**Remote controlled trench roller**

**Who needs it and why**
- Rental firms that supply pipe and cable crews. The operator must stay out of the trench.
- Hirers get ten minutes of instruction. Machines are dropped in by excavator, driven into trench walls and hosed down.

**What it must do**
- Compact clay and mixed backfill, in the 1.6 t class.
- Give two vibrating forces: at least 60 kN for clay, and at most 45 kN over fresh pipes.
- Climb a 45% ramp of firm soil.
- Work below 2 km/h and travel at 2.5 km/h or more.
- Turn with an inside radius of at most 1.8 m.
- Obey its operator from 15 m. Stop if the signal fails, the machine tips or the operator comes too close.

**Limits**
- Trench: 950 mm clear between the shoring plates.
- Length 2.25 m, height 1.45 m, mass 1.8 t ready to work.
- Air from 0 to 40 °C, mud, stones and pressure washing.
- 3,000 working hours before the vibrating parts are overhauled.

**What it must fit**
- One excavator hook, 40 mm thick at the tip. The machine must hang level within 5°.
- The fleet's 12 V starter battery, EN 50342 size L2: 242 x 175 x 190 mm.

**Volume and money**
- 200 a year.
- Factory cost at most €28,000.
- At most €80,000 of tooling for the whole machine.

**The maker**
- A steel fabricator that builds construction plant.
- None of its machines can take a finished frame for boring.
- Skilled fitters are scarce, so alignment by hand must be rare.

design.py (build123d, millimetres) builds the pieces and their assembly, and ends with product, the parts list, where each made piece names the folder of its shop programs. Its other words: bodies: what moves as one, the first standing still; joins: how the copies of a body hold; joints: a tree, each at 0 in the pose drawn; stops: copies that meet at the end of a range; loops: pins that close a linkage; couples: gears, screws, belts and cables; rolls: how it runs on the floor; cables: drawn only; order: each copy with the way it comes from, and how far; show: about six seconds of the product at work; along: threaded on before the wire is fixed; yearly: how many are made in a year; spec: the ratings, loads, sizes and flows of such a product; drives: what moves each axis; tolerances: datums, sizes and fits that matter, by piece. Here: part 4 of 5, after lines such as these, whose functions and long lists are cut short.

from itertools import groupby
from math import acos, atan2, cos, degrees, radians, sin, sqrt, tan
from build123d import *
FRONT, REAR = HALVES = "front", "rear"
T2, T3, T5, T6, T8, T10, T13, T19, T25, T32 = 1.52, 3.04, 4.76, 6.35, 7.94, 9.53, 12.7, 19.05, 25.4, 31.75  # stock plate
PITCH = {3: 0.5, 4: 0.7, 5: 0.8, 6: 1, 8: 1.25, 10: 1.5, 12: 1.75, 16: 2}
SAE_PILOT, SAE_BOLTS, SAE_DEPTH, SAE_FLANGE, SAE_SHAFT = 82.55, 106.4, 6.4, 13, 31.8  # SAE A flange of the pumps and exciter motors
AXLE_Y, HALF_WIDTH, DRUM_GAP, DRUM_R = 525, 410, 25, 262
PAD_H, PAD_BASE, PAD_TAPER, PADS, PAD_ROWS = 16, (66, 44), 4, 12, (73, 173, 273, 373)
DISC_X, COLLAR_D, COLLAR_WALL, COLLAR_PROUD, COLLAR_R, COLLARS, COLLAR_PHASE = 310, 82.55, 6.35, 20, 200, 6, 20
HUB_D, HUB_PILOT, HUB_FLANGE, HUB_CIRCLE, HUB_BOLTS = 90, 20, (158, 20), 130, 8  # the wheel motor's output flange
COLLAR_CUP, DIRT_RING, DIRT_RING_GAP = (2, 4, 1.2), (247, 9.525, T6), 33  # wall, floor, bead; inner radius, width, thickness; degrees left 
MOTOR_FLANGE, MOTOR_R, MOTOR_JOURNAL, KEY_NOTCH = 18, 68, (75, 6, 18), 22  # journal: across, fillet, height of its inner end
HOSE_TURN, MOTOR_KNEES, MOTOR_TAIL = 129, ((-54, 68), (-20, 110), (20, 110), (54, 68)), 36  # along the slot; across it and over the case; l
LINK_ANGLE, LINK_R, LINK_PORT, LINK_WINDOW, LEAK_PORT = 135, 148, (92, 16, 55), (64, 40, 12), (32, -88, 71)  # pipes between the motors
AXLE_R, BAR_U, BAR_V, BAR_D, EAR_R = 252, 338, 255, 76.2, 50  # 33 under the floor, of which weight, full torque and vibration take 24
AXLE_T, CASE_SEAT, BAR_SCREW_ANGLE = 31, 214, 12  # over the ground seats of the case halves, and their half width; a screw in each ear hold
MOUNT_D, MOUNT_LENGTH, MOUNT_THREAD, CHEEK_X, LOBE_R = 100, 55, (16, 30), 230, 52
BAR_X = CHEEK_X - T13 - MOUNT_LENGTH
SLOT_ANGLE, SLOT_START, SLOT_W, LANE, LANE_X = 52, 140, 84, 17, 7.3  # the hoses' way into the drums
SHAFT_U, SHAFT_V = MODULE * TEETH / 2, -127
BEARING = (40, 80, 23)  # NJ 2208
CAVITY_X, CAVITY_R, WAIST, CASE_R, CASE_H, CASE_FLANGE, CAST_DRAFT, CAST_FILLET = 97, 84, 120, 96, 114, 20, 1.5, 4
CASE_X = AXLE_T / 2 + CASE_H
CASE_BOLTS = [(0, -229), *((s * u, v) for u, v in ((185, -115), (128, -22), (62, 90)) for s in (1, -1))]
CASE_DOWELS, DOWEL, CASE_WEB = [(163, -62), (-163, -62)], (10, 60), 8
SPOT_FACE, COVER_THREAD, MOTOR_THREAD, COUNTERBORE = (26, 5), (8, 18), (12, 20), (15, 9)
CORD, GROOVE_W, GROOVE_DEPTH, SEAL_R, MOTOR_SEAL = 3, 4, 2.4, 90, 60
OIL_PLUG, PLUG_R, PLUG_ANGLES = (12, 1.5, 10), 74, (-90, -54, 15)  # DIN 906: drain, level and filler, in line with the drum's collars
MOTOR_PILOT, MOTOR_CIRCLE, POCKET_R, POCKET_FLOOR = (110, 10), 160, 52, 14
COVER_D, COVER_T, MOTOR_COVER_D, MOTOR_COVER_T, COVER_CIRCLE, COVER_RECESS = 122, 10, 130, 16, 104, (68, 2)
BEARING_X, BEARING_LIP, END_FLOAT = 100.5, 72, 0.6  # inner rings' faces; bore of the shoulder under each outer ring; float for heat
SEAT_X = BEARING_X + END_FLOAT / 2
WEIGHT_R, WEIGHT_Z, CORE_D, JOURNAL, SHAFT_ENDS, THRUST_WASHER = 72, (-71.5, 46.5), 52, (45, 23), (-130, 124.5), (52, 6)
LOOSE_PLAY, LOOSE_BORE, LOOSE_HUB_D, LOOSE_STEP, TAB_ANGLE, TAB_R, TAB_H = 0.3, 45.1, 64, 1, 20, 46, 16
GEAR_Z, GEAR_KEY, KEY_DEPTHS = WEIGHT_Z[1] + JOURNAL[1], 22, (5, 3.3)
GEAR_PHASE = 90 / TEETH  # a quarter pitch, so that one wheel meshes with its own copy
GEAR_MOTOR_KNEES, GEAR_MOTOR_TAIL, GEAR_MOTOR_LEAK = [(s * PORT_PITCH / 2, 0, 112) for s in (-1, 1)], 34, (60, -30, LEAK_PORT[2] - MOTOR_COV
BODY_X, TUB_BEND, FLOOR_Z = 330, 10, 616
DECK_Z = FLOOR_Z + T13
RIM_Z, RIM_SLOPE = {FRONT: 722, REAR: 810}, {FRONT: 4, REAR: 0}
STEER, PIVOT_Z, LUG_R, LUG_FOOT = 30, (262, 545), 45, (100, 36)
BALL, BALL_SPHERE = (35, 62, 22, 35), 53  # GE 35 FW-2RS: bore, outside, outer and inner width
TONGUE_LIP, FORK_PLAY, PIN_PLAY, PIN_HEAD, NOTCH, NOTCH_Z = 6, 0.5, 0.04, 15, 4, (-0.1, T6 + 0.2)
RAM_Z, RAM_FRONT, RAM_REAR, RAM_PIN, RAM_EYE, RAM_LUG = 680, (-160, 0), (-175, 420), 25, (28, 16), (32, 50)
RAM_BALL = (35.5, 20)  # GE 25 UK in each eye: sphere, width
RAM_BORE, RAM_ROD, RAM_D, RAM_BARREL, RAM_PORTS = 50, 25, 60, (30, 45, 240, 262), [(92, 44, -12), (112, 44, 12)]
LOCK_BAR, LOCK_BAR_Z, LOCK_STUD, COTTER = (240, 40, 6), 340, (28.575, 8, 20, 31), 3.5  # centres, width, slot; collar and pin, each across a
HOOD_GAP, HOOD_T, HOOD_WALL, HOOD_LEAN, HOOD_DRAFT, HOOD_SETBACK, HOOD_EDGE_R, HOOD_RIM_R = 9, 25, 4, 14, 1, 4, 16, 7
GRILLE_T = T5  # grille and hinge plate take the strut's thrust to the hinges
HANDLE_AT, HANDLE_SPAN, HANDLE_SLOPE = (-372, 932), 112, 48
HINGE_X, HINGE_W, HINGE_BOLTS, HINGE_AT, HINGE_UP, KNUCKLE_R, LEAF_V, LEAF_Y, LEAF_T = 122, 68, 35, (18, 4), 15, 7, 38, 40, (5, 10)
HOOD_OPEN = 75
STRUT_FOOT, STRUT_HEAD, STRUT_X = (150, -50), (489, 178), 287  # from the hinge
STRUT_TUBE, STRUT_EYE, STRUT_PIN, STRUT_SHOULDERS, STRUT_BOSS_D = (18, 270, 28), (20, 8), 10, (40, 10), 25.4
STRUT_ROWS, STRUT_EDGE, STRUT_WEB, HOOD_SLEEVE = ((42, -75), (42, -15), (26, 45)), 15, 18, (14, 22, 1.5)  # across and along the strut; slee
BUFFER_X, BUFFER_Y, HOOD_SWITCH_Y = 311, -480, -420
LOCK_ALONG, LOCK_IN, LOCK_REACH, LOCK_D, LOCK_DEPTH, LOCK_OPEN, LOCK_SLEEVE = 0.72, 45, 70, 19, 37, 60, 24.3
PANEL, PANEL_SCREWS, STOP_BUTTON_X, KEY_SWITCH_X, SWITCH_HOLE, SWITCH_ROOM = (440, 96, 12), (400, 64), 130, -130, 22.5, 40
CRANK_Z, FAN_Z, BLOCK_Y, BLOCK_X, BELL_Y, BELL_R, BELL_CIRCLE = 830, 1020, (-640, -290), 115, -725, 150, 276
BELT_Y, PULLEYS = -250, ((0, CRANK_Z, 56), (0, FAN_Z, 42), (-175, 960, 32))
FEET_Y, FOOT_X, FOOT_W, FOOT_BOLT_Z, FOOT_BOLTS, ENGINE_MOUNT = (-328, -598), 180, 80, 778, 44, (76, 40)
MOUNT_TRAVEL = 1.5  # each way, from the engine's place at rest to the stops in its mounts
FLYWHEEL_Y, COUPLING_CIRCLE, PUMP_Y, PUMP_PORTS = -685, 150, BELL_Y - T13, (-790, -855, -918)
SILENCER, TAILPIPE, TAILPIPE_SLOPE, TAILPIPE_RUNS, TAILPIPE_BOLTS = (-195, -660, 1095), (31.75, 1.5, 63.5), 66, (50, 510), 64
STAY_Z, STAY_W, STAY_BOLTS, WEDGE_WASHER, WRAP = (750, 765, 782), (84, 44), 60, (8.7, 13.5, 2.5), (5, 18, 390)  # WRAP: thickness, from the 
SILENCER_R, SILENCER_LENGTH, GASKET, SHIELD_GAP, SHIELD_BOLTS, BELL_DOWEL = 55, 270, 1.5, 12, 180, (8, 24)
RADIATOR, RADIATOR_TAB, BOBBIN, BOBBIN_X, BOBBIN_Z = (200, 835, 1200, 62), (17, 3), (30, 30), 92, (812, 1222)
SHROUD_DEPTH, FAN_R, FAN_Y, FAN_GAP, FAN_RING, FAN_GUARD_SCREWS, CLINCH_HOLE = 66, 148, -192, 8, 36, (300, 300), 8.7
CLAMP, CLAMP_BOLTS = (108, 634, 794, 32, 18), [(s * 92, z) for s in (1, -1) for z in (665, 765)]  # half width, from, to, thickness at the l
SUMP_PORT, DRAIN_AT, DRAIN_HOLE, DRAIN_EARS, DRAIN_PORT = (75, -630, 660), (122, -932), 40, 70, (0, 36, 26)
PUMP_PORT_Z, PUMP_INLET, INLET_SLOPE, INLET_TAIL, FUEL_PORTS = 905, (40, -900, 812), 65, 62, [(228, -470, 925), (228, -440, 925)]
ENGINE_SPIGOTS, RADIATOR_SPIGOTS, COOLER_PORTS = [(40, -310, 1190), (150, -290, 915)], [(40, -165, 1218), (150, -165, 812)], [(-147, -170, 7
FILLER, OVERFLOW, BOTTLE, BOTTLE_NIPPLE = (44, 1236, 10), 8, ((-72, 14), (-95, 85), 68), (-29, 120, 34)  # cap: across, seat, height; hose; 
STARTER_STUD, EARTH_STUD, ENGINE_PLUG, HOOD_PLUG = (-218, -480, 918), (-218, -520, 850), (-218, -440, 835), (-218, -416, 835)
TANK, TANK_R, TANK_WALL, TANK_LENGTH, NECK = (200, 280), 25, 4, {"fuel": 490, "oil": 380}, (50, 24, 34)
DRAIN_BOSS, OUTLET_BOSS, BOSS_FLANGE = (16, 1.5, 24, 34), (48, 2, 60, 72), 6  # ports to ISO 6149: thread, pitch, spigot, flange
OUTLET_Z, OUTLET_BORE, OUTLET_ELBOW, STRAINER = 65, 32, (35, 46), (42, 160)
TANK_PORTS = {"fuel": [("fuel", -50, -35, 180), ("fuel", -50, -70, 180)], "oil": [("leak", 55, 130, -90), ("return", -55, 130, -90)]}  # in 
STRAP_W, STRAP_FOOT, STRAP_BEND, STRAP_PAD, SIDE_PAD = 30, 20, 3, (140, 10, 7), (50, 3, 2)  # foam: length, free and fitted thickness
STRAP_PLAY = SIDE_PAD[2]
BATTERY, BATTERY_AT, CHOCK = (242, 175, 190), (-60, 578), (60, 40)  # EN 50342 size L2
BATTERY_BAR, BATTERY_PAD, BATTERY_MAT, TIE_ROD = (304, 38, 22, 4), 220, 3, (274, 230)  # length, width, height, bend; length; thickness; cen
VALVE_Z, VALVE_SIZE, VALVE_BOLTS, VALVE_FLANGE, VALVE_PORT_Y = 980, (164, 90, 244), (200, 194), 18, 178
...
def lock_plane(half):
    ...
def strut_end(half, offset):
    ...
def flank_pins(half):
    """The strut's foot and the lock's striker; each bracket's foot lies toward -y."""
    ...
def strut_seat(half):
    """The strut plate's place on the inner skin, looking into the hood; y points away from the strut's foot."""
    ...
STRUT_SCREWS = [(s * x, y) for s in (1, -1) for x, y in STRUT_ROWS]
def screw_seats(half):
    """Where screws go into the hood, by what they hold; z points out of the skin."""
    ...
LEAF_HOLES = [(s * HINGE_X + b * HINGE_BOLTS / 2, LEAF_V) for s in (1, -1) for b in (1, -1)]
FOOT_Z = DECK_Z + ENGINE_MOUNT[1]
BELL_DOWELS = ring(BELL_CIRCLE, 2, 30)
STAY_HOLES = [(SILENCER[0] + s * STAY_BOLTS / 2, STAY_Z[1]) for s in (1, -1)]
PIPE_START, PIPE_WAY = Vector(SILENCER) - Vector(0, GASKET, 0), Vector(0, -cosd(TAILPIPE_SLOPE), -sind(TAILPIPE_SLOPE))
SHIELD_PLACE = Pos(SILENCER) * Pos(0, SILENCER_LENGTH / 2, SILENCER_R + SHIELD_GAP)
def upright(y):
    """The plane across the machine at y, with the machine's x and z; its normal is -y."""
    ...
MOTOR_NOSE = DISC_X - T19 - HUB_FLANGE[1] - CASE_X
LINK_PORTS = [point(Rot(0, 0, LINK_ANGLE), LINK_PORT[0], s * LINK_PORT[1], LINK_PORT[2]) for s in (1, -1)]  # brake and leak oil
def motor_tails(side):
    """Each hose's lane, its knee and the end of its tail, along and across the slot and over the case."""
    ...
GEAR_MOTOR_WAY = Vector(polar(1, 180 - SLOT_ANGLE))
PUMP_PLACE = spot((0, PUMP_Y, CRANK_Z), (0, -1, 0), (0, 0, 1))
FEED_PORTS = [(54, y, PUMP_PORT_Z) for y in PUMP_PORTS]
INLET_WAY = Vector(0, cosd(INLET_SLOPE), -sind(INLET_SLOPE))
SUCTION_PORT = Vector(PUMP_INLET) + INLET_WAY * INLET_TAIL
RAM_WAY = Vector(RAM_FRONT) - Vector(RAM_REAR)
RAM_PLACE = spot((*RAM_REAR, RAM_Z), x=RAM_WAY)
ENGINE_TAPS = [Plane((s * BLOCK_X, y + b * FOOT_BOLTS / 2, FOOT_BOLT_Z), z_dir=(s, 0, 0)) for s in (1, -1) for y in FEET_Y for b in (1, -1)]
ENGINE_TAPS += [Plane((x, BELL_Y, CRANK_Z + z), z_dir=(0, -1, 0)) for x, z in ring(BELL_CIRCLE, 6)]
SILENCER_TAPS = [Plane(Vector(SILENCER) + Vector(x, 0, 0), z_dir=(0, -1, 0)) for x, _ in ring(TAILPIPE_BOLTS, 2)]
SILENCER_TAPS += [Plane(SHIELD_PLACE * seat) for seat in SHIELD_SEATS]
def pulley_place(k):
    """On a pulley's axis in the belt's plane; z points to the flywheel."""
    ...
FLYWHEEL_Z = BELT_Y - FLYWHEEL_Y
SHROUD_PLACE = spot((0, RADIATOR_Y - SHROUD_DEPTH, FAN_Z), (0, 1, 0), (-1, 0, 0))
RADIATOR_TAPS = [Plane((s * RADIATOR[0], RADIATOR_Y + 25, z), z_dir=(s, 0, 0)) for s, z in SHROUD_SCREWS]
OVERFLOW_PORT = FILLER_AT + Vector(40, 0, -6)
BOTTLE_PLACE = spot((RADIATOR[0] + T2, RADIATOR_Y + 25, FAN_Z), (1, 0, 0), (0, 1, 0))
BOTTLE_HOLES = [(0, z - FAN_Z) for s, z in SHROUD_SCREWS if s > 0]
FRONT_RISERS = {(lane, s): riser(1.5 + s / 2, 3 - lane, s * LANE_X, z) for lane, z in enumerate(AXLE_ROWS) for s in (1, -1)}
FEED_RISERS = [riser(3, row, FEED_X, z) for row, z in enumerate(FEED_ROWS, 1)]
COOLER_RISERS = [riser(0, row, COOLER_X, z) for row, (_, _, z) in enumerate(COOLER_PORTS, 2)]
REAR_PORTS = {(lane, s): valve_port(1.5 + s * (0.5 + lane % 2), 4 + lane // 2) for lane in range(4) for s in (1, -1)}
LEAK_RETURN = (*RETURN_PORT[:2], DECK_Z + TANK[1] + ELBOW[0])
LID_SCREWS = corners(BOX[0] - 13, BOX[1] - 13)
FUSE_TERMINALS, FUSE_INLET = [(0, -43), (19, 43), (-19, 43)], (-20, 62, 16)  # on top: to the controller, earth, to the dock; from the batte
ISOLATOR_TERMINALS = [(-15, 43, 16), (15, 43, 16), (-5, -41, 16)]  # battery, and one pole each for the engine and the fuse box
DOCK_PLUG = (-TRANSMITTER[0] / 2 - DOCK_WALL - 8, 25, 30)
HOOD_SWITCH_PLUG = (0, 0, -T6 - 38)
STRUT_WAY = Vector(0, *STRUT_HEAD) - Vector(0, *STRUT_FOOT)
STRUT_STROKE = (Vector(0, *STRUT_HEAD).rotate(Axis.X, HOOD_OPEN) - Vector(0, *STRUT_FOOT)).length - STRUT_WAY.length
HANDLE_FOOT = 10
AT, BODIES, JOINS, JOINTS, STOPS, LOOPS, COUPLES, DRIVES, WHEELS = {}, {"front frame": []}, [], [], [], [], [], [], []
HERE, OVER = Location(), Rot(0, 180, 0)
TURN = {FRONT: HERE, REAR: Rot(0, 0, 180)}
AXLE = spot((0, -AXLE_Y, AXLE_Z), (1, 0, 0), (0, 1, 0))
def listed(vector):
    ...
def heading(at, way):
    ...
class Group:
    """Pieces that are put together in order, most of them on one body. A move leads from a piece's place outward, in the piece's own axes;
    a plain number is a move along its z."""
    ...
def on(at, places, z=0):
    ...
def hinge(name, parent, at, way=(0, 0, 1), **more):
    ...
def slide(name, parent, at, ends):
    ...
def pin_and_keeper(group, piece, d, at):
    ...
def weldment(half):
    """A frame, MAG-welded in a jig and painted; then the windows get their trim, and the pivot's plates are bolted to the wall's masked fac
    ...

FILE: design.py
PIVOTS = [Pos(0, 0, PIVOT_Z[0]) * OVER, Pos(0, 0, PIVOT_Z[1])]
CHOCKS = [seat * Rot(0, 0, angle) * upright(-length / 2 - STRAP_PLAY).location for angle in (0, 180) for seat, length in (
    (FUEL_PLACE, TANK_LENGTH["fuel"]), (OIL_PLACE, TANK_LENGTH["oil"]), (Pos(*BATTERY_AT, DECK_Z), BATTERY[1]), (Pos(*BATTERY_AT, DECK_Z) * Rot(0, 0, 90), BATTERY[0]))]
RAM_LUG_Z = [RAM_Z - RAM_BALL[1] / 2 - FORK_PLAY - T13, RAM_Z + RAM_BALL[1] / 2 + FORK_PLAY]
LOCK_STUDS = [spot((-CHEEK_X, s * LOCK_BAR[0] / 2, z), (-1, 0, 0), (0, -s, 0)) for s, z in ((-1, LOCK_BAR_Z + LOCK_BAR[0]), (-1, LOCK_BAR_Z), (1, LOCK_BAR_Z))]  # stowing, front, rear


def shelf_place(half):
    return TURN[half] * Pos(hinge_point(half)) * Pos(0, -HOOD_SETBACK - HINGE_AT[0], -HINGE_UP - T10)


def buffer_places(half, y=BUFFER_Y):
    seat = TURN[half] * Pos(0, y, rim_z(half, y) + HOOD_GAP) * Rot(RIM_SLOPE[half], 0, 0)
    return [seat * Rot(0, 0, angle) * Pos(BUFFER_X, 0, -SMALL_BOBBIN[1]) for angle in (0, 180)]


HOOD_SWITCH_PLACE = buffer_places(FRONT, HOOD_SWITCH_Y)[1]


def drum(body, side):
    group = Group(body, body)
    shell = group.put("Drum shell", side * Pos(0, 0, DRUM_GAP))
    disc = group.put("Drum disc", side * Pos(0, 0, DISC_X - T19), 140, weld=shell)
    holes = on(side, ring(2 * COLLAR_R, COLLARS, COLLAR_PHASE), DISC_X - T19)
    collars = group.put("Collar", holes, 140, weld=disc)
    seats = [side * Rot(0, 0, k * 180 / PADS) * spot((DRUM_R, 0, z), (1, 0, 0), (0, 1, 0)) for k in range(2 * PADS) for z in PAD_ROWS[1 - k % 2::2]]
    WHEELS.append([body, *group.put("Pad", seats, 40, weld=shell)])
    JOINS.extend([cup, collar, "snap"] for cup, collar in zip(group.put("Collar cup", holes, 140), collars))
    return group


def exciter_shaft(body, at, hand):
    """hand: the side of the loose weights' tabs."""
    group, (low, high) = Group(body, body), WEIGHT_Z
    shaft, = group.put("Eccentric shaft", at)
    for end, seat, side in (("motor", Pos(0, 0, low) * OVER, -hand), ("gear", Pos(0, 0, high), hand)):
        name = f"{body} weight at {end}"
        weight, = group.put("Right weight" if side > 0 else "Left weight", at * seat * Pos(0, 0, LOOSE_PLAY), 100, body=name)
        hinge(name, body, at * seat, (0, 0, side), range=[0, 180 - TAB_ANGLE], holds_by="load")
        STOPS.extend({"joint": name, "at": angle, "between": [weight, shaft]} for angle in (0, 180 - TAB_ANGLE))
    group.put("Thrust washer", at * Pos(0, 0, -BEARING_X), -50)
    group.put("Gear key", at * spot((0, BEARING[0] / 2 - KEY_DEPTHS[0], (GEAR_Z + BEARING_X) / 2), (0, 1, 0), (0, 0, 1)), 20, press=[shaft])
    gear, = group.put("Gear", at * Pos(0, 0, GEAR_Z) * Rot(0, 0, -GEAR_PHASE), 70, press=[shaft])
    group.put("Bearing inner ring", [at * side * Pos(0, 0, BEARING_X) for side in (HERE, OVER)], 40, press=[shaft])
    return group, shaft, gear


def axle(half):
    """It moves as one with its frame; the give of the rubber mounts, 5 mm under the frame's weight, is no joint"""
    frame, at = f"{half} frame", TURN[half] * AXLE
    group, near, far = Group(f"{half} axle", frame), at, at * OVER
    plate = group.put("Axle plate", at)
    for side in (HERE, Rot(180, 0, 0)):
        group.put("Dirt ring", at * SLOT_PLACE * side * Pos(0, 0, T32 / 2) * Rot(0, 0, DIRT_RING_GAP / 2), 20, weld=plate)
    group.put("Cross bar", on(at, BARS), 200, weld=plate)
    group.put("Bolt M8x16", [at * seat.offset(BAR_D / 2 + 16).location for seat in BAR_SEATS], 30)
    group.put("Dowel", on(at, CASE_DOWELS, -DOWEL[1] / 2), 60, press=plate)
    turning = [f"{half} exciter", f"{half} second shaft"]
    shafts = [exciter_shaft(body, at * Pos(p), hand) for body, p, hand in zip(turning, SHAFTS, (1, -1))]
    for side in (far, near):
        half_case, face = Group(f"{half} case {'far' if side is far else 'near'}", frame), side * Pos(0, 0, AXLE_T / 2)
        case = half_case.put("Exciter case", face)
        half_case.put("Bearing outer ring", on(side, SHAFTS, SEAT_X), 40, press=case)
        half_case.put("Case seal", face * Pos(0, 0, GROOVE_DEPTH / 2), -10)
        *plugs, filler = on(side, PLUG_HOLES, CASE_X)
        half_case.put("Oil plug", [seat * Pos(0, 0, -0.5) for seat in plugs + [filler] * (side is near)], 20)
        if side is far:
            half_case.put("Breather", filler, 20)
        group.take(half_case, side, 150)
        for shaft, *_ in shafts if side is far else ():
            group.take(shaft, near, 260)
    group.put("Bolt M12x80", on(near, CASE_BOLTS, AXLE_T / 2 + CASE_FLANGE - SPOT_FACE[1]), 190)
    group.put("Lock nut M12", on(far, CASE_BOLTS, AXLE_T / 2 + CASE_FLANGE - SPOT_FACE[1]), 110)
    for body, p in zip(turning, SHAFTS):
        hinge(body, frame, at * Pos(p))
    COUPLES.append({"follows": turning[1], "drive": turning[0], "ratio": -1, "between": [shafts[1][2], shafts[0][2]]})

    *blind, driven = on(near, SHAFTS, CASE_X) + on(far, SHAFTS, CASE_X)
    group.put("Cover seal", [seat * Pos(0, 0, -GROOVE_DEPTH / 2) for seat in (*blind, driven)], 20)
    group.put("Blind cover", blind, 30)
    group.put("Bolt M8x25", [hole for seat in blind for hole in on(seat, COVER_HOLES, COVER_T)], 40)
    group.put("Motor cover", driven, 30)
    group.put("Socket screw M8x20", on(driven, COVER_HOLES, MOTOR_COVER_T - COUNTERBORE[1]), 40)
    group.put("Motor seal", driven * Pos(0, 0, PILOT_FACE - GROOVE_DEPTH / 2), 30)
    flange = driven * Pos(0, 0, MOTOR_COVER_T)
    motor = group.unit([("Exciter motor", flange), ("Exciter motor shaft", flange * Rot(0, 0, 180), turning[0])], flange, 50)
    group.put("Socket screw M10x25", on(flange, ring(SAE_BOLTS, 2), SAE_FLANGE), 140)
    DRIVES.append({"joint": turning[0], "by": motor, "rated": 11.5, "peak": 12, "speed": 2520 * 6})  # 4 cm3 at 200 and 210 bar, 90%
    covers = [at * SLOT_PLACE * side * Pos(0, 0, AXLE_T / 2) for side in (HERE, Rot(180, 0, 0))]
    group.put("Hose block", at * SLOT_PLACE, 60)
    group.put("Hose cover", covers, 60)
    group.put("Bolt M8x20", [hole for cover in covers for hole in on(cover, COVER_BOLTS, T6)], 30)

    for side, piece in ((near, "Wheel motor"), (far, "Far wheel motor")):
        body = f"{half} {'left' if point(side, 0, 0, 1).X > 0 else 'right'} drum"
        seat = side * Pos(0, 0, CASE_X)
        motor = group.unit([(piece, seat), ("Wheel motor shaft", seat, body)], seat, 230)
        group.put("Socket screw M12x35", on(seat, ring(MOTOR_CIRCLE, 4), MOTOR_FLANGE), 200)
        group.take(drum(body, side), side, 400)
        group.put("Drum bolt", on(side, HUB_HOLES, DISC_X), 150, body=body)
        hinge(body, frame, Pos(side.position), (1, 0, 0))
        DRIVES.append({"joint": body, "by": motor, "rated": 870, "peak": 1045, "speed": 175, "brake": True})  # 315 cm3 at 200 and 240 bar, 87%

    for k, (turn, side) in enumerate((turn, side) for turn in SCRAPERS for side in (HERE, Rot(180, 0, 0))):
        scraper, seat = Group(f"{half} scraper {k + 1}", frame), at * turn * side
        flange = scraper.put("Scraper flange", seat * Pos(0, 0, T32 / 2))
        scraper.put("Scraper", seat * Pos(0, 0, SCRAPER_ROOT_X), 40, weld=flange)
        group.take(scraper, seat, (30, 0, 0), 420)
    group.put("Bolt M12x70", on(near, SCRAPER_HOLES, SCRAPER_ROOT_X), 460)
    group.put("Lock nut M12", on(at * Rot(180, 0, 0), [(u, -v) for u, v in SCRAPER_HOLES], SCRAPER_ROOT_X), 400)
    group.put("Guard", at, (-60, -20, 0))
    group.put("Bolt M12x25", at * GUARD_SEAT.offset(T6).location, 50)
    group.put("Axle mount", [seat for side in (near, far) for seat in on(side, BARS, BAR_X)], 50)
    return group

def engine_bay():
    frame, body = weldment(FRONT), "crank"
    for k, pivot in enumerate(PIVOTS):
        seat, _ = frame.unit([("Pivot bearing seat", pivot), ("Pivot bearing ball", pivot, "rear frame")], pivot, 40)
        JOINS.append([seat, f"Tongue-{k + 1}", "press"])
    wall = upright(WALL_INSIDE).location
    frame.put("Hose clamp", HERE, (0, -60, 0))
    frame.put("Bolt M10x30", on(wall, CLAMP_BOLTS, CLAMP[4]), 50)
    frame.put("Drain valve", Pos(*DRAIN_AT, DECK_Z), 700)
    frame.put("Bolt M6x16", on(HERE, DRAIN_SCREWS, DECK_Z + 4), 650)
    frame.put("Hood switch", HOOD_SWITCH_PLACE, -30, (-80, 0, 0), 600)
    frame.put("Lock bar", LOCK_STUDS[0] * Rot(0, 0, 90) * Pos(0, 0, LOCK_STUD[1]), 25, (400, 0, 0))
    for k, stud in enumerate(LOCK_STUDS[:2], 1):
        frame.put("Spring cotter", stud * Pos(0, 0, COTTER_Z), (-45, 0, 0), clamp=[f"Lock stud-{k}"])
    frame.put("Radiator mount", on(wall, WALL_HOLES[FRONT][8]), 30)
    cooler = Group("cooler", "front frame")
    cooler.put("Radiator", HERE)
    shroud, guard_holes = Group("shroud", "front frame"), corners(*FAN_GUARD_SCREWS)
    box = shroud.put("Shroud", SHROUD_PLACE)
    shroud.put("Fan ring", SHROUD_PLACE, -50, weld=box)
    shroud.put("Clinch nut M6", on(SHROUD_PLACE, guard_holes, T2), 100, press=box)
    cooler.take(shroud, SHROUD_PLACE, -80)
    cooler.put("Bolt M6x12", [tap.offset(T2).location for tap in RADIATOR_TAPS[2:]], 25)
    cooler.put("Expansion bottle", BOTTLE_PLACE, 40)
    cooler.put("Bolt M6x16", on(BOTTLE_PLACE, BOTTLE_HOLES, 3), 80)
    frame.take(cooler, HERE, (0, -40, 0), 500)
    frame.put("Bolt M8x12", on(wall, WALL_HOLES[FRONT][8], BOBBIN[1] + RADIATOR_TAB[1]), 100)

    pack = Group("power pack", "front frame")
    parts = [("Engine", HERE), ("Crankshaft", pulley_place(0), body), ("Fan", pulley_place(1), "fan"), ("Alternator rotor", pulley_place(2), "alternator"), ("Fan belt", HERE)]
    engine, crank, *driven, belt = pack.unit(parts, HERE)
    for k, name in enumerate((body, "fan", "alternator")):
        hinge(name, "front frame", pulley_place(k))
    COUPLES.extend({"follows": name, "drive": body, "ratio": round(PULLEYS[0][2] / r, 3), "between": [wheel, crank], "belt": belt}
                   for name, wheel, (*_, r) in zip(("fan", "alternator"), driven, PULLEYS[1:]))
    DRIVES.append({"joint": body, "by": [engine, crank], "rated": 52.5, "peak": 60, "speed": 2600 * 6})
    flywheel = pulley_place(0) * Pos(0, 0, FLYWHEEL_Z)
    pack.put("Coupling", flywheel, 60, body=body)
    pack.put("Bolt M8x25", on(flywheel, ring(COUPLING_CIRCLE, 6), 8), 70, body=body)
    bell = upright(BELL_Y).location * Pos(0, CRANK_Z)
    pack.put("Bell dowel", on(bell, BELL_DOWELS, -BELL_DOWEL[1] / 2), 30, press=[engine])
    pack.put("Pump plate", bell, 40)
    pack.put("Bolt M10x30", on(bell, ring(BELL_CIRCLE, 6), T13), 45)
    pack.unit([("Pump", PUMP_PLACE), ("Pump shaft", PUMP_PLACE, body)], PUMP_PLACE, 50)
    pack.put("Socket screw M10x25", on(PUMP_PLACE, ring(SAE_BOLTS, 2), SAE_FLANGE), 240)
    feet = [Pos(x, y, FOOT_Z) * Rot(0, 0, 0 if x > 0 else 180) for x, y in ENGINE_FEET]
    pack.put("Engine foot", feet, (150, 0, 0))
    pack.put("Bolt M10x25", [tap.offset(T6).location for tap in ENGINE_TAPS[:8]], 160)
    pack.put("Engine mount", [foot * OVER for foot in feet], 40)
    pack.put("Lock nut M10", [foot * Pos(0, 0, T6) for foot in feet], 25, (100, 0, 0))
    pack.put("Heat shield", SHIELD_PLACE, (-120, 0, 120))
    pack.put("Wedge washer", [tap.offset(T2).location for tap in SILENCER_TAPS[2:]], 20)
    pack.put("Bolt M8x16", [tap.offset(T2 + WEDGE_WASHER[2]).location for tap in SILENCER_TAPS[2:]], 30)
    frame.take(pack, HERE, (0, -55, 0), 650)
    for s, angle in ((1, 0), (-1, 180)):
        frame.put("Fan guard", SHROUD_PLACE * Pos(0, 0, -T2) * Rot(0, 0, angle), (30, 0, 0), (0, s * 500, 0))
    frame.put("Bolt M6x10", [seat * OVER for seat in on(SHROUD_PLACE, guard_holes, -T2)], 11, (0, 450, 0))
    frame.put("Bolt M10x25", [Pos(x, y, FLOOR_Z) * OVER for x, y in ENGINE_FEET], 130)
    exhaust, outlet = Group("exhaust", "front frame"), upright(PIPE_START.Y).location * Pos(PIPE_START.X, PIPE_START.Z)
    frame.put("Exhaust gasket", outlet * Pos(0, 0, -GASKET), 20, (0, 250, 0))
    pipe = exhaust.put("Tail pipe", Pos(PIPE_START))
    exhaust.put("Pipe flange", outlet, -20, weld=pipe)
    exhaust.put("Pipe stay", HERE, (0, 40, 0), weld=pipe)
    exhaust.put("Exhaust wrap", Pos(PIPE_START), tie=pipe)
    exhaust.steps[-1]["in_place"] = "wound"
    frame.take(exhaust, HERE, 700)
    frame.put("Wedge washer", on(outlet, ring(TAILPIPE_BOLTS, 2), T5), 20)
    frame.put("Socket screw M8x20", on(outlet, ring(TAILPIPE_BOLTS, 2), T5 + WEDGE_WASHER[2]), 40)
    frame.put("Bolt M8x12", on(upright(PUMP_Y).location, STAY_HOLES, T3), 30)
    return frame


REAR_WALL = spot((0, -WALL_INSIDE, 0), (0, 1, 0), (-1, 0, 0))
WALL_UNITS = {"Receiver": REAR_WALL * Pos(-RECEIVER_AT[0], RECEIVER_AT[1]) * Rot(0, 0, 90), "Tilt switch": REAR_WALL * Pos(-TILT_AT[0], TILT_AT[1]), "Horn": REAR_WALL * Pos(-HORN_AT[0], HORN_AT[1])}
ELBOWS = {kind: [at * Pos(x, y, TANK[1]) * Rot(0, 0, angle) for _, x, y, angle in TANK_PORTS[kind]] for kind, at in TANK_PLACES.items()}
LID_PLACE = BOX_PLACE * Pos(0, 0, BOX[2])
HARNESS_PLUGS = {name: LID_PLACE * Pos(x, y, LID_T) for name, (_, x, y) in LID_SOCKETS.items()}
OUTLET_KNEE = point(OIL_PLACE * OUTLET_SEAT.location, 0, 0, OUTLET_ELBOW[0])
SUCTION_TURN = Vector(PUMP_INLET[0], SUCTION_RISE_Y, SUCTION_ROW)
OUTLET_PLACE = spot(point(OIL_PLACE, *OUTLET_SEAT.origin), OUTLET_SEAT.z_dir, SUCTION_TURN - OUTLET_KNEE)


def rear_bay():
    frame = weldment(REAR)
    balls = [("Cylinder eye ball", RAM_PLACE), ("Cylinder eye ball", Pos(*RAM_FRONT, RAM_Z), "front frame")]
    barrel, piston_rod, *_ = frame.unit([("Cylinder barrel", RAM_PLACE, "cylinder"), ("Cylinder rod", RAM_PLACE, "cylinder rod"), *balls], RAM_PLACE, (520, 0, 0))
    pin_and_keeper(frame, "Ram pin", RAM_PIN, Pos(*RAM_REAR, RAM_LUG_Z[1] + T13) * TURN[REAR])
    reach = sorted((Vector(RAM_FRONT).rotate(Axis.Z, angle) - Vector(RAM_REAR)).length - RAM_WAY.length for angle in (STEER, -STEER))
    hinge("cylinder", "rear frame", RAM_PLACE)
    slide("cylinder rod", "cylinder", RAM_PLACE, [round(v, 2) for v in reach])
    LOOPS.append({"between": ["cylinder rod", "front frame"], "at": [*RAM_FRONT, RAM_Z], "axis": [0, 0, 1], "type": "ball"})
    DRIVES.append({"joint": "steer", "by": [barrel, piston_rod], "rated": 1900, "peak": 2300, "speed": 15})  # pulling at 100 bar: at full lock, and straight

    tray, box = Pos(0, 0, TRAY_Z), Group("controller", "rear frame")
    box.put("Enclosure", BOX_PLACE)
    box.put("Controller board", BOX_PLACE * Pos(0, 0, BOARD_Z), 70)
    box.put("Screw M3x6", on(BOX_PLACE, corners(*BOARD_HOLES), BOARD_Z + BOARD[2]), 70)
    box.put("Enclosure lid", LID_PLACE, 20)
    box.put("Screw M3x10", on(LID_PLACE, LID_SCREWS, LID_T), 35)
    frame.put("Small mount", on(tray, BOX_FEET), 30)
    frame.take(box, HERE, 60, (48, 0, 0), 460)
    frame.put("Bolt M6x10", on(BOX_PLACE, corners(*BOX_LUGS), 3), 90)
    for piece, size in (("Harness plug", M23), ("Sensor plug", M12)):
        frame.put(piece, [HARNESS_PLUGS[name] for name, socket in LID_SOCKETS.items() if socket[0] == size], 20)
    frame.put("Cable clip", FLOOR_CLIP_SEATS, 680)
    frame.put("Bolt M6x12", [at * Pos(0, 0, CLIP_T) for at in FLOOR_CLIP_SEATS], 680)
    frame.put("Fuse box", tray * Pos(FUSES_AT), 520)
    frame.put("Battery switch", tray * Pos(ISOLATOR_AT), 520)
    frame.put("Bolt M6x10", on(tray, TRAY_SCREWS, 4), 90)
    frame.put("Valve block", HERE, (0, 20, 0), 520)
    frame.put("Bolt M10x30", on(REAR_WALL, WALL_HOLES[REAR][10], VALVE_FLANGE), 130)

    for k, seat in enumerate(CHOCKS, 1):
        frame.put("Side pad", seat * Pos(0, CHOCK[1] - STRAP_W / 2), -20, (0, 650, 0), glue=[f"Chock-{k}"])
    for kind, at in TANK_PLACES.items():
        group = Group(f"{kind} tank", "rear frame")
        tank = group.put(f"{kind.title()} tank", at)
        for (port, *_), seat in zip(TANK_PORTS[kind], ELBOWS[kind]):
            group.put(f"{port.title()} elbow", seat, 290, snap=tank)
        group.put(f"{kind.title()} drain boss", DRAINS[kind], 20, weld=tank)
        group.put("Drain plug", DRAINS[kind] * Pos(0, 0, BOSS_FLANGE), 20)
        if kind == "oil":
            group.put("Outlet boss", OUTLET_PLACE, 30, weld=tank)
            group.put("Oil elbow", OUTLET_PLACE, 180)
        group.put("Filler cap", at * Pos(0, 0, TANK[1] + NECK[1]), 30, snap=tank)
        frame.take(group, HERE, 680)
    for k, at in enumerate(TANK_STRAPS, 1):
        strap = Group(f"strap {k}", "rear frame")
        band = strap.put("Tank strap", at)
        strap.put("Strap pad", at * Pos(0, 0, TANK[1] + STRAP_PAD[2]), -TANK[1] - 20, glue=band)
        strap.put("Side pad", [at * spot((s * (TANK[0] / 2 + STRAP_PLAY), 0, TANK[1] / 2), (s, 0, 0), (0, 0, 1)) for s in (1, -1)], -20, glue=band)
        frame.take(strap, HERE, 680)
    frame.put("Bolt M8x16", [foot * Pos(0, 0, T2) for foot in STRAP_FEET], 680)
    frame.put("Battery mat", BATTERY_PLACE, 680, glue=["Rear floor-1"])
    frame.put("Battery", BATTERY_PLACE, 680)
    frame.put("Tie rod", [at * Pos(0, 0, TIE_ROD[1] + 1 - T13 - BATTERY_MAT) for at in TIE_RODS], 680)
    clamp, top = Group("battery clamp", "rear frame"), BATTERY[2] + STRAP_PAD[2]
    clamp.put("Battery pad", BATTERY_PLACE * Pos(0, 0, top), -20, glue=clamp.put("Battery strap", BATTERY_PLACE * Pos(0, 0, top)))
    frame.take(clamp, HERE, 480)
    frame.put("Lock nut M8", [at * Pos(0, 0, top + T3) for at in TIE_RODS], 480)
    frame.put("Dock", Pos(DOCK_AT), 550)
    frame.put("Bolt M6x12", on(Pos(DOCK_AT), DOCK_HOLES, 6), 130)
    frame.put("Transmitter", Pos(DOCK_AT) * Pos(0, 0, DOCK_FLOOR), 550, snap=["Dock-1"])
    for piece, at in WALL_UNITS.items():
        frame.put(piece, at, 80)
    frame.put("Bolt M6x16", on(REAR_WALL, WALL_HOLES[REAR][6], 4), 80)
    return frame


def fit_hood(machine, half):
    at, frame, body = TURN[half], f"{half} frame", f"{half} hood"
    axis, lock = at * Pos(hinge_point(half)), at * lock_plane(half).location
    buffer = machine.put("Small mount", buffer_places(half), 30)
    for seat in on(axis, [(HINGE_X, 0), (-HINGE_X, 0)]):
        _, leaf = machine.unit([("Hinge fixed leaf", seat), ("Hinge moving leaf", seat, body)], seat, 80)
        machine.put("Socket screw M8x14", on(seat, [(s * HINGE_BOLTS / 2, LEAF_Y) for s in (1, -1)], LEAF_T[0] - HINGE_UP), 80)

    group, seats = Group(body, body), {use: [at * seat for seat in places] for use, places in screw_seats(half).items()}
    hood = group.put(f"{half.title()} hood", at)
    group.put("Rivet nut M6", [seat for places in seats.values() for seat in places], 20, stake=hood)
    plate = at * end_plane(half, HOOD_T + GRILLE_T).location
    group.put("Grille" if half == FRONT else "Hinge plate", plate, -60, (0, -560, -150))
    group.put("Slide screw", seats["grille"], 25)
    head = at * strut_seat(half).location
    flank = [seat * OVER for seat in on(head, STRUT_SCREWS, -HOOD_T)]
    group.put("Hood sleeve", flank, 40)
    group.put("Strut plate", head, 40)
    group.put("Button screw M6x35", [seat * Pos(0, 0, HOOD_SLEEVE[2]) for seat in flank], 50)
    foot = at * spot(strut_end(half, STRUT_FOOT), (1, 0, 0), STRUT_WAY)
    strut = group.unit([("Strut rod", foot, f"{half} strut rod"), ("Strut tube", foot, f"{half} strut tube")], head, 80)
    group.put("Shoulder screw 10x10", head * Pos(0, 0, T10), 35)
    group.put("Lock sleeve", lock, -40)
    group.put("Lock plate", lock * Pos(0, 0, -HOOD_T - T3), -20)
    group.put("Button screw M6x16", [seat * Pos(0, 0, T3) for seat in seats["lock"]], 25)
    case, barrel = group.unit([("Lock case", lock), ("Lock barrel", lock, f"{half} lock")], lock, 60)
    group.put("Lock nut M19", lock * Pos(0, 0, -HOOD_T - T3) * OVER, 30)
    # Both hooks open upward, so that their weight keeps them shut.
    hook = lock * Pos(0, 0, -LOCK_DEPTH - T3 / 2) * Rot(90 + 90 * HAND[half], 0, 0) * Pos(0, 0, -T3 / 2)
    group.put("Lock hook", hook, 20 * HAND[half], body=f"{half} lock")
    group.put("Bolt M6x10", lock * Pos(0, 0, -LOCK_DEPTH - T3) * OVER, 25, body=f"{half} lock")
    if half == FRONT:
        group.put("Name plate", [at * badge_plane(s).location for s in (1, -1)], 30)
        group.put("Button screw M6x16", [seat * Pos(0, 0, T2) for seat in seats["badge"]], 25)
    else:
        group.put("Handle", [at * side_plane(half, s, *HANDLE_AT, HANDLE_SLOPE).location for s in (1, -1)], 30)
        group.put("Button screw M6x25", [seat * Pos(0, 0, HANDLE_FOOT) for seat in seats["handle"]], 60)
        panel, face = Group("panel", body), at * panel_plane().location
        panel.put("Control panel", face)
        for piece, x in (("Stop button", STOP_BUTTON_X), ("Status lamp", 0), ("Key switch", KEY_SWITCH_X)):
            panel.put(piece, face * Pos(x, 0, T3), 70)
        panel.put("Panel nut", [face * Pos(x, 0) * OVER for x in (STOP_BUTTON_X, 0, KEY_SWITCH_X)], 60)
        group.take(panel, face, 80)
        group.put("Button screw M6x16", [seat * Pos(0, 0, T3) for seat in seats["panel"]], 25)
        group.put("Cable clip", seats["clip"], 25)
        group.put("Button screw M6x16", [seat * Pos(0, 0, CLIP_T) for seat in seats["clip"]], 25)
    machine.take(group, HERE, 700)
    machine.put("Hinge washer", on(plate, LEAF_HOLES, GRILLE_T), 60, body=body)
    machine.put("Hinge bolt", on(plate, LEAF_HOLES, GRILLE_T + 1.6), 70, body=body)
    machine.put("Shoulder screw 10x40", [at * pin * Pos(0, 0, -T8 - STRUT_SHOULDERS[0]) for pin in flank_pins(half)], 140)

    hinge(body, frame, axis, (1, 0, 0), range=[0, HOOD_OPEN], after={f"{half} lock": -LOCK_OPEN}, holds_by=strut)
    hinge(f"{half} lock", body, hook, range=[-LOCK_OPEN, 0], holds_by=[case, barrel])
    hinge(f"{half} strut rod", frame, foot)
    slide(f"{half} strut tube", f"{half} strut rod", foot, [0, round(STRUT_STROKE, 2)])
    LOOPS.append({"between": [f"{half} strut tube", body], "at": listed(point(at, *strut_end(half, STRUT_HEAD))), "axis": [1, 0, 0]})
    # The strut runs out as the hinges' heels meet the shelf, and takes most of that stop's load
    STOPS.extend([{"joint": body, "at": 0, "between": [*hood, buffer[0]]}, {"joint": body, "at": HOOD_OPEN, "between": [leaf, f"Hinge shelf-{HALVES.index(half) + 1}"]}])


def whole_machine():
    hinge("steer", "front frame", Pos(0, 0, PIVOT_Z[1]), moves="rear frame", range=[-STEER, STEER])
    STOPS.extend({"joint": "steer", "at": angle, "between": ["Rear wall-1", f"Steering stop-{k}"]} for k, angle in ((1, -STEER), (2, STEER)))
    machine = engine_bay()
    machine.take(rear_bay(), HERE, (0, 200, 0))
    pin_and_keeper(machine, "Ram pin", RAM_PIN, Pos(*RAM_FRONT, RAM_LUG_Z[1] + T13))
    machine.body = "rear frame"
    for pivot in PIVOTS:
        pin_and_keeper(machine, "Pivot pin", BALL[0], TURN[REAR] * pivot * Pos(0, 0, PIVOT_GRIP / 2))
    for half in HALVES:
        machine.body = f"{half} frame"
        machine.take(axle(half), HERE, -620)
        machine.put("Bolt M16x35", [seat for side in (HERE, OVER) for seat in on(TURN[half] * AXLE * side, BARS, CHEEK_X)], 50, (0, -80, 0))
        fit_hood(machine, half)
    return machine.steps


ORDER = whole_machine()


# ---------------------------------------------------------------- hoses and cables


def lead(d, corners, finish="black rubber", start=("", 0), radius=0):
    """Straight runs between corners, bent at the radius, or at a little over three diameters. start: the body that carries its first points, and how many."""
    corners = [Vector(p) for p in corners]
    ways = [(b - a).normalized() for a, b in zip(corners, corners[1:])]
    stations = [(corners[0], ways[0])]
    for corner, a, b in zip(corners[1:], ways, ways[1:]):
        back = (radius or 3.1 * d) * tand(a.get_angle(b) / 2)
        stations += [(corner - a * back, a), (corner + b * back, b)]
    stations.append((corners[-1], ways[-1]))
    body = lambda k, p: start[0] if k < start[1] else "front frame" if p.Y < 0 else "rear frame"
    return {"d": d, "finish": finish, "through": [[body(k, p), listed(p), listed(way)] for k, (p, way) in enumerate(stations)]}


def to_valves(half, lane, w):
    """From the slot in an axle plate, through the floor, up to the valve block."""
    slot = TURN[half] * AXLE * SLOT_PLACE
    start, way = point(slot, 0, LANES[lane], w), Vector(heading(slot, (1, 0, 0)))
    key = lane, 1 if start.X > 0 else -1
    if half == FRONT:
        knee = start + way * FRONT_KNEE
        return [knee, knee + Vector(0, 1 / tand(FRONT_RISE), 1) * (AXLE_ROWS[lane] - knee.Z), *FRONT_RISERS[key][:2]]
    y, port = REAR_RISERS[lane], REAR_PORTS[key]
    return [start + way * ((y - start.Y) / way.Y), (start.X, y, AXLE_ROWS[-1]), (port.X, y + REAR_BOW, port.Z), port]


def axle_hoses(half):
    """Two hoses to each motor, one for the brakes and one for leak oil. Steel pipes lead the last two on from motor to motor."""
    at = TURN[half] * AXLE
    slot, flange = at * SLOT_PLACE, at * OVER * Pos(*SHAFTS[1], CASE_X + MOTOR_COVER_T)
    onward = lambda lane, s: [point(slot, HOSE_TURN, LANES[lane], s * LANE_X), *to_valves(half, lane, s * LANE_X)]
    for s in (1, -1):
        for lane, _, end in motor_tails(s):
            yield lead(HOSE, [point(slot, end.X, end.Y, s * (CASE_X + end.Z)), *onward(lane, s)], radius=DN6)
    for lane, knee in enumerate(GEAR_MOTOR_KNEES):
        run = [point(flange, *(Vector(knee) + GEAR_MOTOR_WAY * (GEAR_MOTOR_TAIL + length))) for length in (0, EXCITER_RUN)]
        yield lead(HOSE, [*run, *onward(lane, -1)], radius=DN6)
    for port in LINK_PORTS:
        bend = port + Vector(polar(LINK_R - LINK_PORT[0], LINK_ANGLE))
        yield lead(PIPE, [point(at, p.X, p.Y, s * (CASE_X + p.Z)) for p, s in ((port, 1), (bend, 1), (bend, -1), (port, -1))], "zinc steel")
    x, y, z = LEAK_PORT
    yield lead(PIPE, [point(flange, *GEAR_MOTOR_LEAK), *(point(at, -x, v, -CASE_X - z) for v in (SHAFT_V + GEAR_MOTOR_LEAK[1], y))], "zinc steel")


def outlet(kind, k):
    return point(ELBOWS[kind][k], ELBOW[1], 0, ELBOW[0])

def oil_and_fuel_lines():
    turn = WALL_INSIDE - CLAMP[3] - 1  # where the lines run straight into the clamp
    for (x, y, z), (corner, end, _) in zip(FEED_PORTS, FEED_RISERS):
        lane = [(SIDE_LANE, y + 170, corner.Z), (SIDE_LANE, turn - DN10, corner.Z), (FEED_X, turn - DN10, corner.Z)]
        yield lead(FEED_HOSE, [(x, y, z), (SIDE_LANE, y, z), *lane, corner, end], radius=DN10)
    x, foot = PUMP_INLET[0], SUCTION_PORT + INLET_WAY * ((SUCTION_FLOOR - SUCTION_PORT.Z) / INLET_WAY.Z)
    bow = [(x - aside, y, SUCTION_FLOOR) for aside, y in zip((0, SUCTION_BOW, 0), SUCTION_BOW_Y)]
    yield lead(SUCTION_HOSE, [SUCTION_PORT, foot, *bow, (x, -130, SUCTION_ROW), SUCTION_TURN, point(OUTLET_PLACE, OUTLET_ELBOW[1], 0, OUTLET_ELBOW[0])], radius=DN32)
    tank = outlet("oil", 0)
    yield lead(LEAK_HOSE, [LEAK_RETURN, (LEAK_RETURN[0], 290, tank.Z), (tank.X, 290, tank.Z), tank], radius=DN10_TEXTILE)
    tank, (x, y, z) = outlet("oil", 1), RETURN_PORT
    yield lead(RETURN_HOSE, [RETURN_PORT, (x, y + 100, z), (tank.X, tank.Y - 50, tank.Z), tank], radius=DN19)
    for k, ((x, y, z), row) in enumerate(zip(FUEL_PORTS, FUEL_ROWS)):
        tank, rise = outlet("fuel", k), 410 - 20 * k
        lane = [(x, y, z - 50), (FUEL_LANE, y, z - 120), (FUEL_LANE, y, row), (FUEL_LANE, turn - 35, row), (FUEL_X, turn - 35, row), (FUEL_X, rise, row)]
        yield lead(FUEL_HOSE, [(x, y, z), *lane, (tank.X - 10 * k, rise, tank.Z), (tank.X, tank.Y - 60, tank.Z), tank])
    for (x, y, z), (corner, end, _) in zip(COOLER_PORTS, COOLER_RISERS):
        yield lead(COOLER_HOSE, [(x, y, z), (COOLER_X, y, z), corner, end], radius=DN12)
    for (x, y, z), port in zip(RAM_PORTS, STEERING_PORTS):
        yield lead(STEERING_HOSE, [point(RAM_PLACE, x, y, z), point(RAM_PLACE, x + 65, y, z), (*port[:2], RAM_Z + z), port], start=("cylinder", 1), radius=DN6)
    (top, bottom), (top_tank, bottom_tank) = ENGINE_SPIGOTS, RADIATOR_SPIGOTS
    yield lead(28, [top, (top[0], top[1] + 24, top[2]), (top[0], top_tank[1] - 60, top_tank[2]), top_tank])
    yield lead(28, [bottom, (*bottom[:2], bottom_tank[2]), bottom_tank])
    bottle = point(BOTTLE_PLACE, *BOTTLE_NIPPLE)
    yield lead(OVERFLOW, [OVERFLOW_PORT, OVERFLOW_PORT + Vector(40, 0, 0), (bottle.X, bottle.Y, OVERFLOW_PORT.Z - 10), bottle])
    valve = Vector(*DRAIN_AT, DECK_Z) + Vector(DRAIN_PORT)
    yield lead(DRAIN_HOSE, [SUMP_PORT, Vector(SUMP_PORT) - Vector(0, 130, 0), valve + Vector(0, 70, 0), valve])


def socket(name, z):
    """Down into a plug on the controller."""
    plug = point(HARNESS_PLUGS[name], 0, 0, LID_SOCKETS[name][0][3])
    return [(plug.X, plug.Y, z), plug]


def wiring():
    minus, plus = (point(BATTERY_PLACE, s * POSTS[0], POSTS[1] - 13, BATTERY[2] - 13) for s in (1, -1))
    live, starter, switched = (Vector(*ISOLATOR_AT, TRAY_Z) + Vector(p) for p in ISOLATOR_TERMINALS)
    fuse_out, earth, charge = (Vector(*FUSES_AT, TRAY_Z + 56) + Vector(p) for p in FUSE_TERMINALS)
    engine = lambda end, z: [end, (-262, *end[1:]), (-262, end[1], z), (-SIDE_LANE, -275, z), (CABLE_X, -170, z)]
    above = lambda p, z: (p.X, p.Y, z)
    yield lead(BATTERY_CABLE, [*engine(EARTH_STUD, BATTERY_ROWS[0]), (CABLE_X, 440, BATTERY_ROWS[0]), (minus.X, 455, minus.Z), minus])
    yield lead(BATTERY_CABLE, [plus, (plus.X, 470, plus.Z), (live.X, 410, live.Z), live], "red rubber")
    yield lead(BATTERY_CABLE, [*engine(STARTER_STUD, BATTERY_ROWS[1]), (CABLE_X, 425, BATTERY_ROWS[1]), (starter.X, 425, starter.Z), starter], "red rubber")
    yield lead(8, [switched, Vector(*FUSES_AT, TRAY_Z) + Vector(FUSE_INLET)], "red rubber")
    post = point(BATTERY_PLACE, *POSTS, BATTERY[2] - 2)
    yield lead(8, [post, above(post, 855), (earth.X, post.Y, 855), (earth.X, 430, 905), above(earth, 905), earth])
    yield lead(LEADS["supply"], [fuse_out, above(fuse_out, 965), *socket("supply", 965)])
    yield lead(LEADS["engine"], [*engine(ENGINE_PLUG, HARNESS_ROW), (CABLE_X, 106, HARNESS_ROW), (-88, 106, 790), (-180, 106, 790), (-180, 106, 985), *socket("engine", 985)])
    yield lead(LEADS["valves"], [VALVE_PLUG, (VALVE_PLUG[0], 240, VALVE_PLUG[2]), *socket("valves", VALVE_PLUG[2])])
    for name, piece, plug in (("receiver", "Receiver", (0, 22, 58)), ("tilt", "Tilt switch", (0, 0, 42)), ("horn", "Horn", (0, 54, 62))):
        end = point(WALL_UNITS[piece], *plug)
        turn, down = socket(name, end.Z)
        yield lead(LEADS[name], [end, (end.X, down.Y, end.Z), turn, down])
    face = TURN[REAR] * panel_plane().location
    contacts = lambda x: [point(face, x, 0, T3 - depth) for depth in (52, 92)]
    down_the_hood = [*(point(TURN[REAR] * roof_clip(y), CLIP_EYE[0], run, CLIP_EYE[1]) for y, run in zip(HOOD_CLIPS[1], (-45, 22))), (HOOD_CLIPS[0], 905, 850)]
    along_the_floor = [(FLOOR_CLIPS[0], y, DECK_Z + CLIP_EYE[1]) for y in (935, 420)]
    yield lead(LEADS["panel"], [*contacts(STOP_BUTTON_X + 4), *down_the_hood, *along_the_floor, (FLOOR_CLIPS[0], 420, 940), *socket("panel", 940)], start=("rear hood", 9))
    for a, b in ((STOP_BUTTON_X, 0), (0, KEY_SWITCH_X)):
        yield lead(5, [*contacts(a - 4), *contacts(b + 4)[::-1]], start=("rear hood", 6))
    switch, below = (point(HOOD_SWITCH_PLACE, 0, 0, HOOD_SWITCH_PLUG[2] - drop) for drop in (0, 25))
    yield lead(5, [switch, below, (-277, HOOD_PLUG[1], below.Z), (-277, *HOOD_PLUG[1:]), HOOD_PLUG])
    dock = Vector(DOCK_AT) + Vector(DOCK_PLUG)
    yield lead(5, [dock, dock - Vector(16, 0, 0), (dock.X - 16, dock.Y, 875), (dock.X - 16, 470, 875), (charge.X, 470, 925), above(charge, 925), charge])
    for name, (x, y) in SOCKETS.items():  # from each socket's contacts to the board
        yield lead(PIGTAIL, [*(point(HARNESS_PLUGS[name], 0, 0, z) for z in (SOCKET_THREAD[1], -18)), *(point(BOX_PLACE, x, y, BOARD_Z + BOARD[2] + z) for z in (18, 8))])


# Of the 19 lines that cross the joint, 18 are gripped in the front wall and hang free behind it, each in a bend that takes up the 27 mm of full lock.
# The stiff suction hose crosses straight and slides through the wall; a bow under the engine takes up its travel.
# The axles' hoses are bowed for the travel of the rubber mounts. The panel cable is clipped to hood and floor, and hangs in a loop past the hinge.
# Each pressure hose runs straight for 45 mm or more at its ends, for the crimped ferrule.
CABLES = [*axle_hoses(FRONT), *axle_hoses(REAR), *oil_and_fuel_lines(), *wiring()]


# ---------------------------------------------------------------- pieces

BLUE, GREY, BLACK, WORN, ZINC, OILED = "#1f78d4 paint", "#8e97a3 plastic", "#17181a paint", "#77756f paint", "zinc steel", "steel"
S235, S355, IRON = "mild steel S235", "structural steel S355", "ductile iron"

MADE = [
    (S235, BLUE, ["Front tub", "Rear tub", "Corner skirt", "Hinge shelf", "Buffer tab", "Pin boss", "Pin bracket", "Chock", "Tray", "Steering stop", "Name plate", "Dock shelf"]),
    (S355, BLUE, ["Front wall", "Rear wall", "Front floor", "Rear floor", "Cheek", "Wall rib", "Tongue", "Fork plate", "Steering lug", "Anchor", "Anchor lug", "Lifting eye", "Scraper", "Scraper flange", "Lock stud", "Lock bar"]),
    (S355, WORN, ["Drum shell", "Pad"]),
    (S355, BLACK, ["Drum disc", "Collar", "Axle plate", "Cross bar", "Guard"]),
    (S235, BLACK, ["Grille", "Hinge plate", "Control panel", "Engine foot", "Pump plate", "Shroud", "Fan ring", "Fan guard", "Hose cover", "Dirt ring"]),
    ("stainless steel 304", "stainless steel", ["Tail pipe", "Pipe flange", "Heat shield", "Pipe stay"]),
    ("aluminium 6061-T6", "aluminium", ["Lock sleeve"]),
    (S235, ZINC, ["Keeper", "Strut plate", "Lock hook", "Tank strap", "Battery strap", "Lock plate"]),
    (IRON, BLACK, ["Exciter case"]),
    (IRON, "cast iron", ["Eccentric shaft", "Right weight", "Left weight"]),
    ("steel C45", "blackened steel", ["Blind cover", "Motor cover"]),
    ("alloy steel 42CrMo4", OILED, ["Gear", "Pivot pin", "Ram pin"]),
    ("HDPE", GREY, ["Front hood", "Rear hood"]),
    ("HDPE", "black plastic", ["Fuel tank"]),
    ("PA6", "white plastic", ["Oil tank"]),
    ("FR4", "green", ["Controller board"]),
    ("foam", "black rubber", ["Air seal"]),
]
# Screws of M10 and over are grade 10.9. The machine shakes, so every screw and stud without a lock nut or wedge washer goes in with thread locker.
STANDARD = {f"Bolt M{d}x{length}": f"ISO4017 M{d}x{length}" for d, lengths in {6: (10, 12, 16), 8: (12, 16, 20, 25), 10: (25, 30), 12: (25, 35, 70, 80), 16: (35,)}.items() for length in lengths}
STANDARD |= {f"Socket screw {size}": f"ISO4762 {size}" for size in ("M8x14", "M8x20", "M10x25", "M12x35")}
STANDARD |= {"Screw M3x6": "ISO7045 M3x6", "Screw M3x10": "ISO7045 M3x10", "Dowel": "ISO2338 10x60", "Bell dowel": "ISO2338 8x24",
             "Tie rod": f"ROD M8x{TIE_ROD[1]}", "Lock nut M8": "ISO7040 M8", "Clinch nut M6": "CLINCH M6", "Cover seal": "ORING 80x3", "Motor seal": "ORING 60x3"}


def thread(male, d, depth, at=Plane.XY, pitch=None):
    return {"male": male, "d": d, "pitch": pitch or PITCH[d], "from": listed(at.origin), "to": listed(at.offset(-depth).origin)}


def bought(name, grams, finish, material="steel", threads=()):
    return {"bought": name, "grams": grams, "finish": finish, "material": material} | ({"threads": list(threads)} if threads else {})


def mount(grams, shore, d, height, size, stud, kind="bonded rubber mount"):
    threads = [thread(True, size, stud), thread(False, size, 1.5 * size, Plane.XY.offset(height))]
    return bought(f"{kind} {d} x {height}, {shore} Shore A, M{size} stud and nut", grams, "black rubber", "rubber NR", threads)


def lock_nut(name, grams, d, height):
    return bought(f"full-height nylon-insert nut {name}, class 10", grams, ZINC, threads=[thread(False, d, height, Plane.XY.offset(height))])


def tank_boss(size, inside, grams, finish, material):
    d, pitch, *_ = size
    return bought(f"spin-weld tank boss M{d} x {pitch}, {material}", grams, finish, material, [thread(False, d, BOSS_FLANGE + inside, Plane.XY.offset(BOSS_FLANGE), pitch)])


def socket_thread(male, size, x=0, y=0, z=0):
    return thread(male, size[0], SOCKET_THREAD[1] - SOCKET_THREAD[0], Plane((x, y, z + SOCKET_THREAD[1])), size[1])


NUTS = {8: (13, 6.8, 2.4), 10: (16, 8.9, 3), 12: (18, 11.6, 3.3)}  # across flats, height of the hexagon and of the collar
AXLE_MOUNT, MOTOR_MOUNT, RADIATOR_MOUNT, SMALL_MOUNT = (MOUNT_D, MOUNT_LENGTH, 16, 26), (*ENGINE_MOUNT, 10, 22), (*BOBBIN, 8, 12), (*SMALL_BOBBIN, 6, 6)
ENGINE, WHEEL_MOTOR = "Kubota D1005 three-cylinder diesel engine, 17.5 kW, with fan, 12 V starter, relays, 40 A alternator, silencer and air cleaner", "hydraulic wheel motor 315 cm3, 200 bar and 240 peak, with output flange, taper roller bearings, spring-applied brake and case drain"
GEAR_MOTOR, PUMP, CYLINDER = "reversible hydraulic gear motor 4 cm3, 210 bar, with case drain, SAE A", "triple hydraulic gear pump 8.5 + 7.2 + 3 cm3, SAE A", "hydraulic cylinder 50/25 x 170, 160 bar, with maintenance-free spherical eyes GE 25"
ROLLER, PLAIN, HINGE, STRUT, LOCK = "cylindrical roller bearing NJ 2208 C4", "maintenance-free spherical plain bearing GE 35 FW-2RS", "cranked hinge, 68 wide", "gas strut 350 N, 8/18, 600 long, stroke 240, with swivel eyes", "cam lock 19 x 16 x 37 with detent"
CASE = "sealed die-cast enclosure 126 x 176 x 59, IP67, with gasket, and three M23 and four M12 sockets on pigtails"
VALVES = ("hydraulic valve block, 8 coils 12 V 2.5 A, four-way flow divider and two counterbalance valves for travel, two-way divider for vibration, "
          "summing power limiter, reliefs 210 and 100 bar, 10 micron return filter, leak oil gallery")
BOUGHT = {
    "Engine": bought(ENGINE, 88000, "#3a3d42 paint", "cast iron", [*(thread(False, 10, 22, tap) for tap in ENGINE_TAPS), *(thread(False, 8, 17, tap) for tap in SILENCER_TAPS)]),
    "Crankshaft": bought(ENGINE, 19500, OILED, threads=[thread(False, 8, 18, Plane((*p, FLYWHEEL_Z))) for p in ring(COUPLING_CIRCLE, 6)]),
    "Fan": bought(ENGINE, 900, "white plastic", "PA6"),
    "Alternator rotor": bought(ENGINE, 560, ZINC),
    "Fan belt": bought(ENGINE, 90, "black rubber", "rubber CR"),
    "Radiator": bought("radiator with oil cooler 400 x 365 x 62, with 0.9 bar recovery cap", 11000, BLACK, "aluminium", [thread(False, 6, 14, tap) for tap in RADIATOR_TAPS]),
    "Expansion bottle": bought("coolant expansion bottle 1 l, with vented cap and dip tube", 190, "white plastic", "PP"),
    "Coupling": bought("flywheel flange coupling with SAE A spline", 1400, "black plastic", "PA6-GF30"),
    "Pump": bought(PUMP, 9000, "aluminium", "aluminium"),
    "Pump shaft": bought(PUMP, 240, OILED),
    "Wheel motor": bought(WHEEL_MOTOR, 19000, BLACK, "cast iron"),
    "Far wheel motor": bought(WHEEL_MOTOR, 19000, BLACK, "cast iron"),
    "Wheel motor shaft": bought(WHEEL_MOTOR, 8400, "blackened steel", threads=[thread(False, 12, HUB_FLANGE[1], Plane((*p, MOTOR_NOSE + HUB_FLANGE[1]))) for p in HUB_HOLES]),
    "Drum bolt": {"bought": "ISO4017 M12x35", "finish": "blackened steel"},
    "Collar cup": bought("deep flanged rubber plug for a 70 mm bore", 40, "black rubber", "rubber EPDM"),
    "Exciter motor": bought(GEAR_MOTOR, 4300, BLACK, "cast iron"),
    "Exciter motor shaft": bought(GEAR_MOTOR, 240, OILED),
    "Cylinder barrel": bought(CYLINDER, 2900, BLACK),
    "Cylinder rod": bought(CYLINDER, 1600, "chrome"),
    "Cylinder eye ball": bought(CYLINDER, 55, "chrome"),
    "Valve block": bought(VALVES, 36000, ZINC),
    "Bearing outer ring": bought(ROLLER, 340, OILED),
    "Bearing inner ring": bought(ROLLER, 160, OILED),
    "Pivot bearing seat": bought(PLAIN, 190, "blackened steel"),
    "Pivot bearing ball": bought(PLAIN, 200, "blackened steel"),
    "Case seal": bought("O-ring 265 x 3", 8, "black rubber", "rubber FKM"),
    "Thrust washer": bought("hardened spacer ring 40 x 52 x 6", 40, OILED),
    "Gear key": bought(f"parallel key DIN 6885 A 12 x 8 x {GEAR_KEY}", 15, OILED),
    "Oil plug": bought("taper screw plug DIN 906 M12 x 1.5", 7, ZINC, threads=[thread(True, OIL_PLUG[0], OIL_PLUG[2], pitch=OIL_PLUG[1])]),
    "Breather": bought("breather valve M12 x 1.5", 20, "brass", "brass", [thread(True, OIL_PLUG[0], OIL_PLUG[2], pitch=OIL_PLUG[1])]),
    "Lock nut M10": lock_nut("ISO 7040 M10", 12, 10, sum(NUTS[10][1:])),
    "Lock nut M12": lock_nut("ISO 7040 M12", 18, 12, sum(NUTS[12][1:])),
    "Wedge washer": bought("wedge-lock washer pair M8", 2, "stainless steel", "stainless steel"),
    "Spring cotter": bought(f"R-clip (spring cotter), {COTTER} mm wire, for a {LOCK_STUD[2]} mm pin", 12, ZINC, "spring steel") | {"flexible": True},
    "Hose block": bought(f"split rubber clamp for eight {HOSE} mm hoses", 110, "black rubber", "rubber NBR"),
    "Hose clamp": bought("split entry frame with rubber inserts for 18 lines and a 48 mm sliding bush", 950, "black plastic", "PA6-GF30"),
    "Cable clip": bought(f"rubber-lined P-clip DIN 3016, {LEADS['panel']} x {CLIP_W}, for M6", 7, ZINC),
    "Exhaust wrap": bought("basalt exhaust tape, 750 C, with stainless wire ties", 180, "#8a7f6a plastic", "fabric"),
    "Air strip": bought("self-adhesive foam strip 30 x 19, 319 long", 18, "black rubber", "foam"),
    "Drain valve": bought("flanged oil drain valve with hose tail and cap", 320, ZINC),
    "Fuel drain boss": tank_boss(DRAIN_BOSS, TANK_WALL, 5, "black plastic", "HDPE"),
    "Oil drain boss": tank_boss(DRAIN_BOSS, TANK_WALL, 6, "white plastic", "PA6"),
    "Outlet boss": tank_boss(OUTLET_BOSS, 2 * BOSS_FLANGE, 29, "white plastic", "PA6"),
    "Drain plug": bought("socket screw plug M16 x 1.5 with FKM O-ring, ISO 6149", 22, ZINC, threads=[thread(True, DRAIN_BOSS[0], BOSS_FLANGE + TANK_WALL, pitch=DRAIN_BOSS[1])]),
    "Axle mount": mount(1100, 70, *AXLE_MOUNT),
    "Engine mount": mount(560, 65, *MOTOR_MOUNT, f"captive engine mount with stops at {MOUNT_TRAVEL} mm each way,"),
    "Radiator mount": mount(50, 55, *RADIATOR_MOUNT),
    "Small mount": mount(15, 40, *SMALL_MOUNT),
    "Battery": bought("starter battery 12 V 60 Ah, EN 50342 L2, with terminal covers", 15500, "black plastic", "PP"),
    "Battery switch": bought("two-pole battery disconnect switch 12 V 250 A, surface mount, with covered studs", 350, "red plastic", "PA6"),
    "Fuse box": bought("fuse box 12 V, 15 A and 3 A, with earth stud", 400, "black plastic", "PA6"),
    "Enclosure": bought(CASE, 600, "aluminium", "aluminium", [*(thread(False, 3, 6.5, Plane((*p, BOARD_Z))) for p in corners(*BOARD_HOLES)), *(thread(False, 3, 10, Plane((*p, BOX[2]))) for p in LID_SCREWS)]),
    "Enclosure lid": bought(CASE, 380, "aluminium", "aluminium", [socket_thread(True, *socket, LID_T) for socket in LID_SOCKETS.values()]),
    "Harness plug": bought("M23 plug, IP67, for cable of 7 to 14 mm, with the insert of its socket: 28 A and 4 mm2 a contact for the supply, else 8 A and 1 mm2", 110, "nickel", "zinc", [socket_thread(False, M23)]),
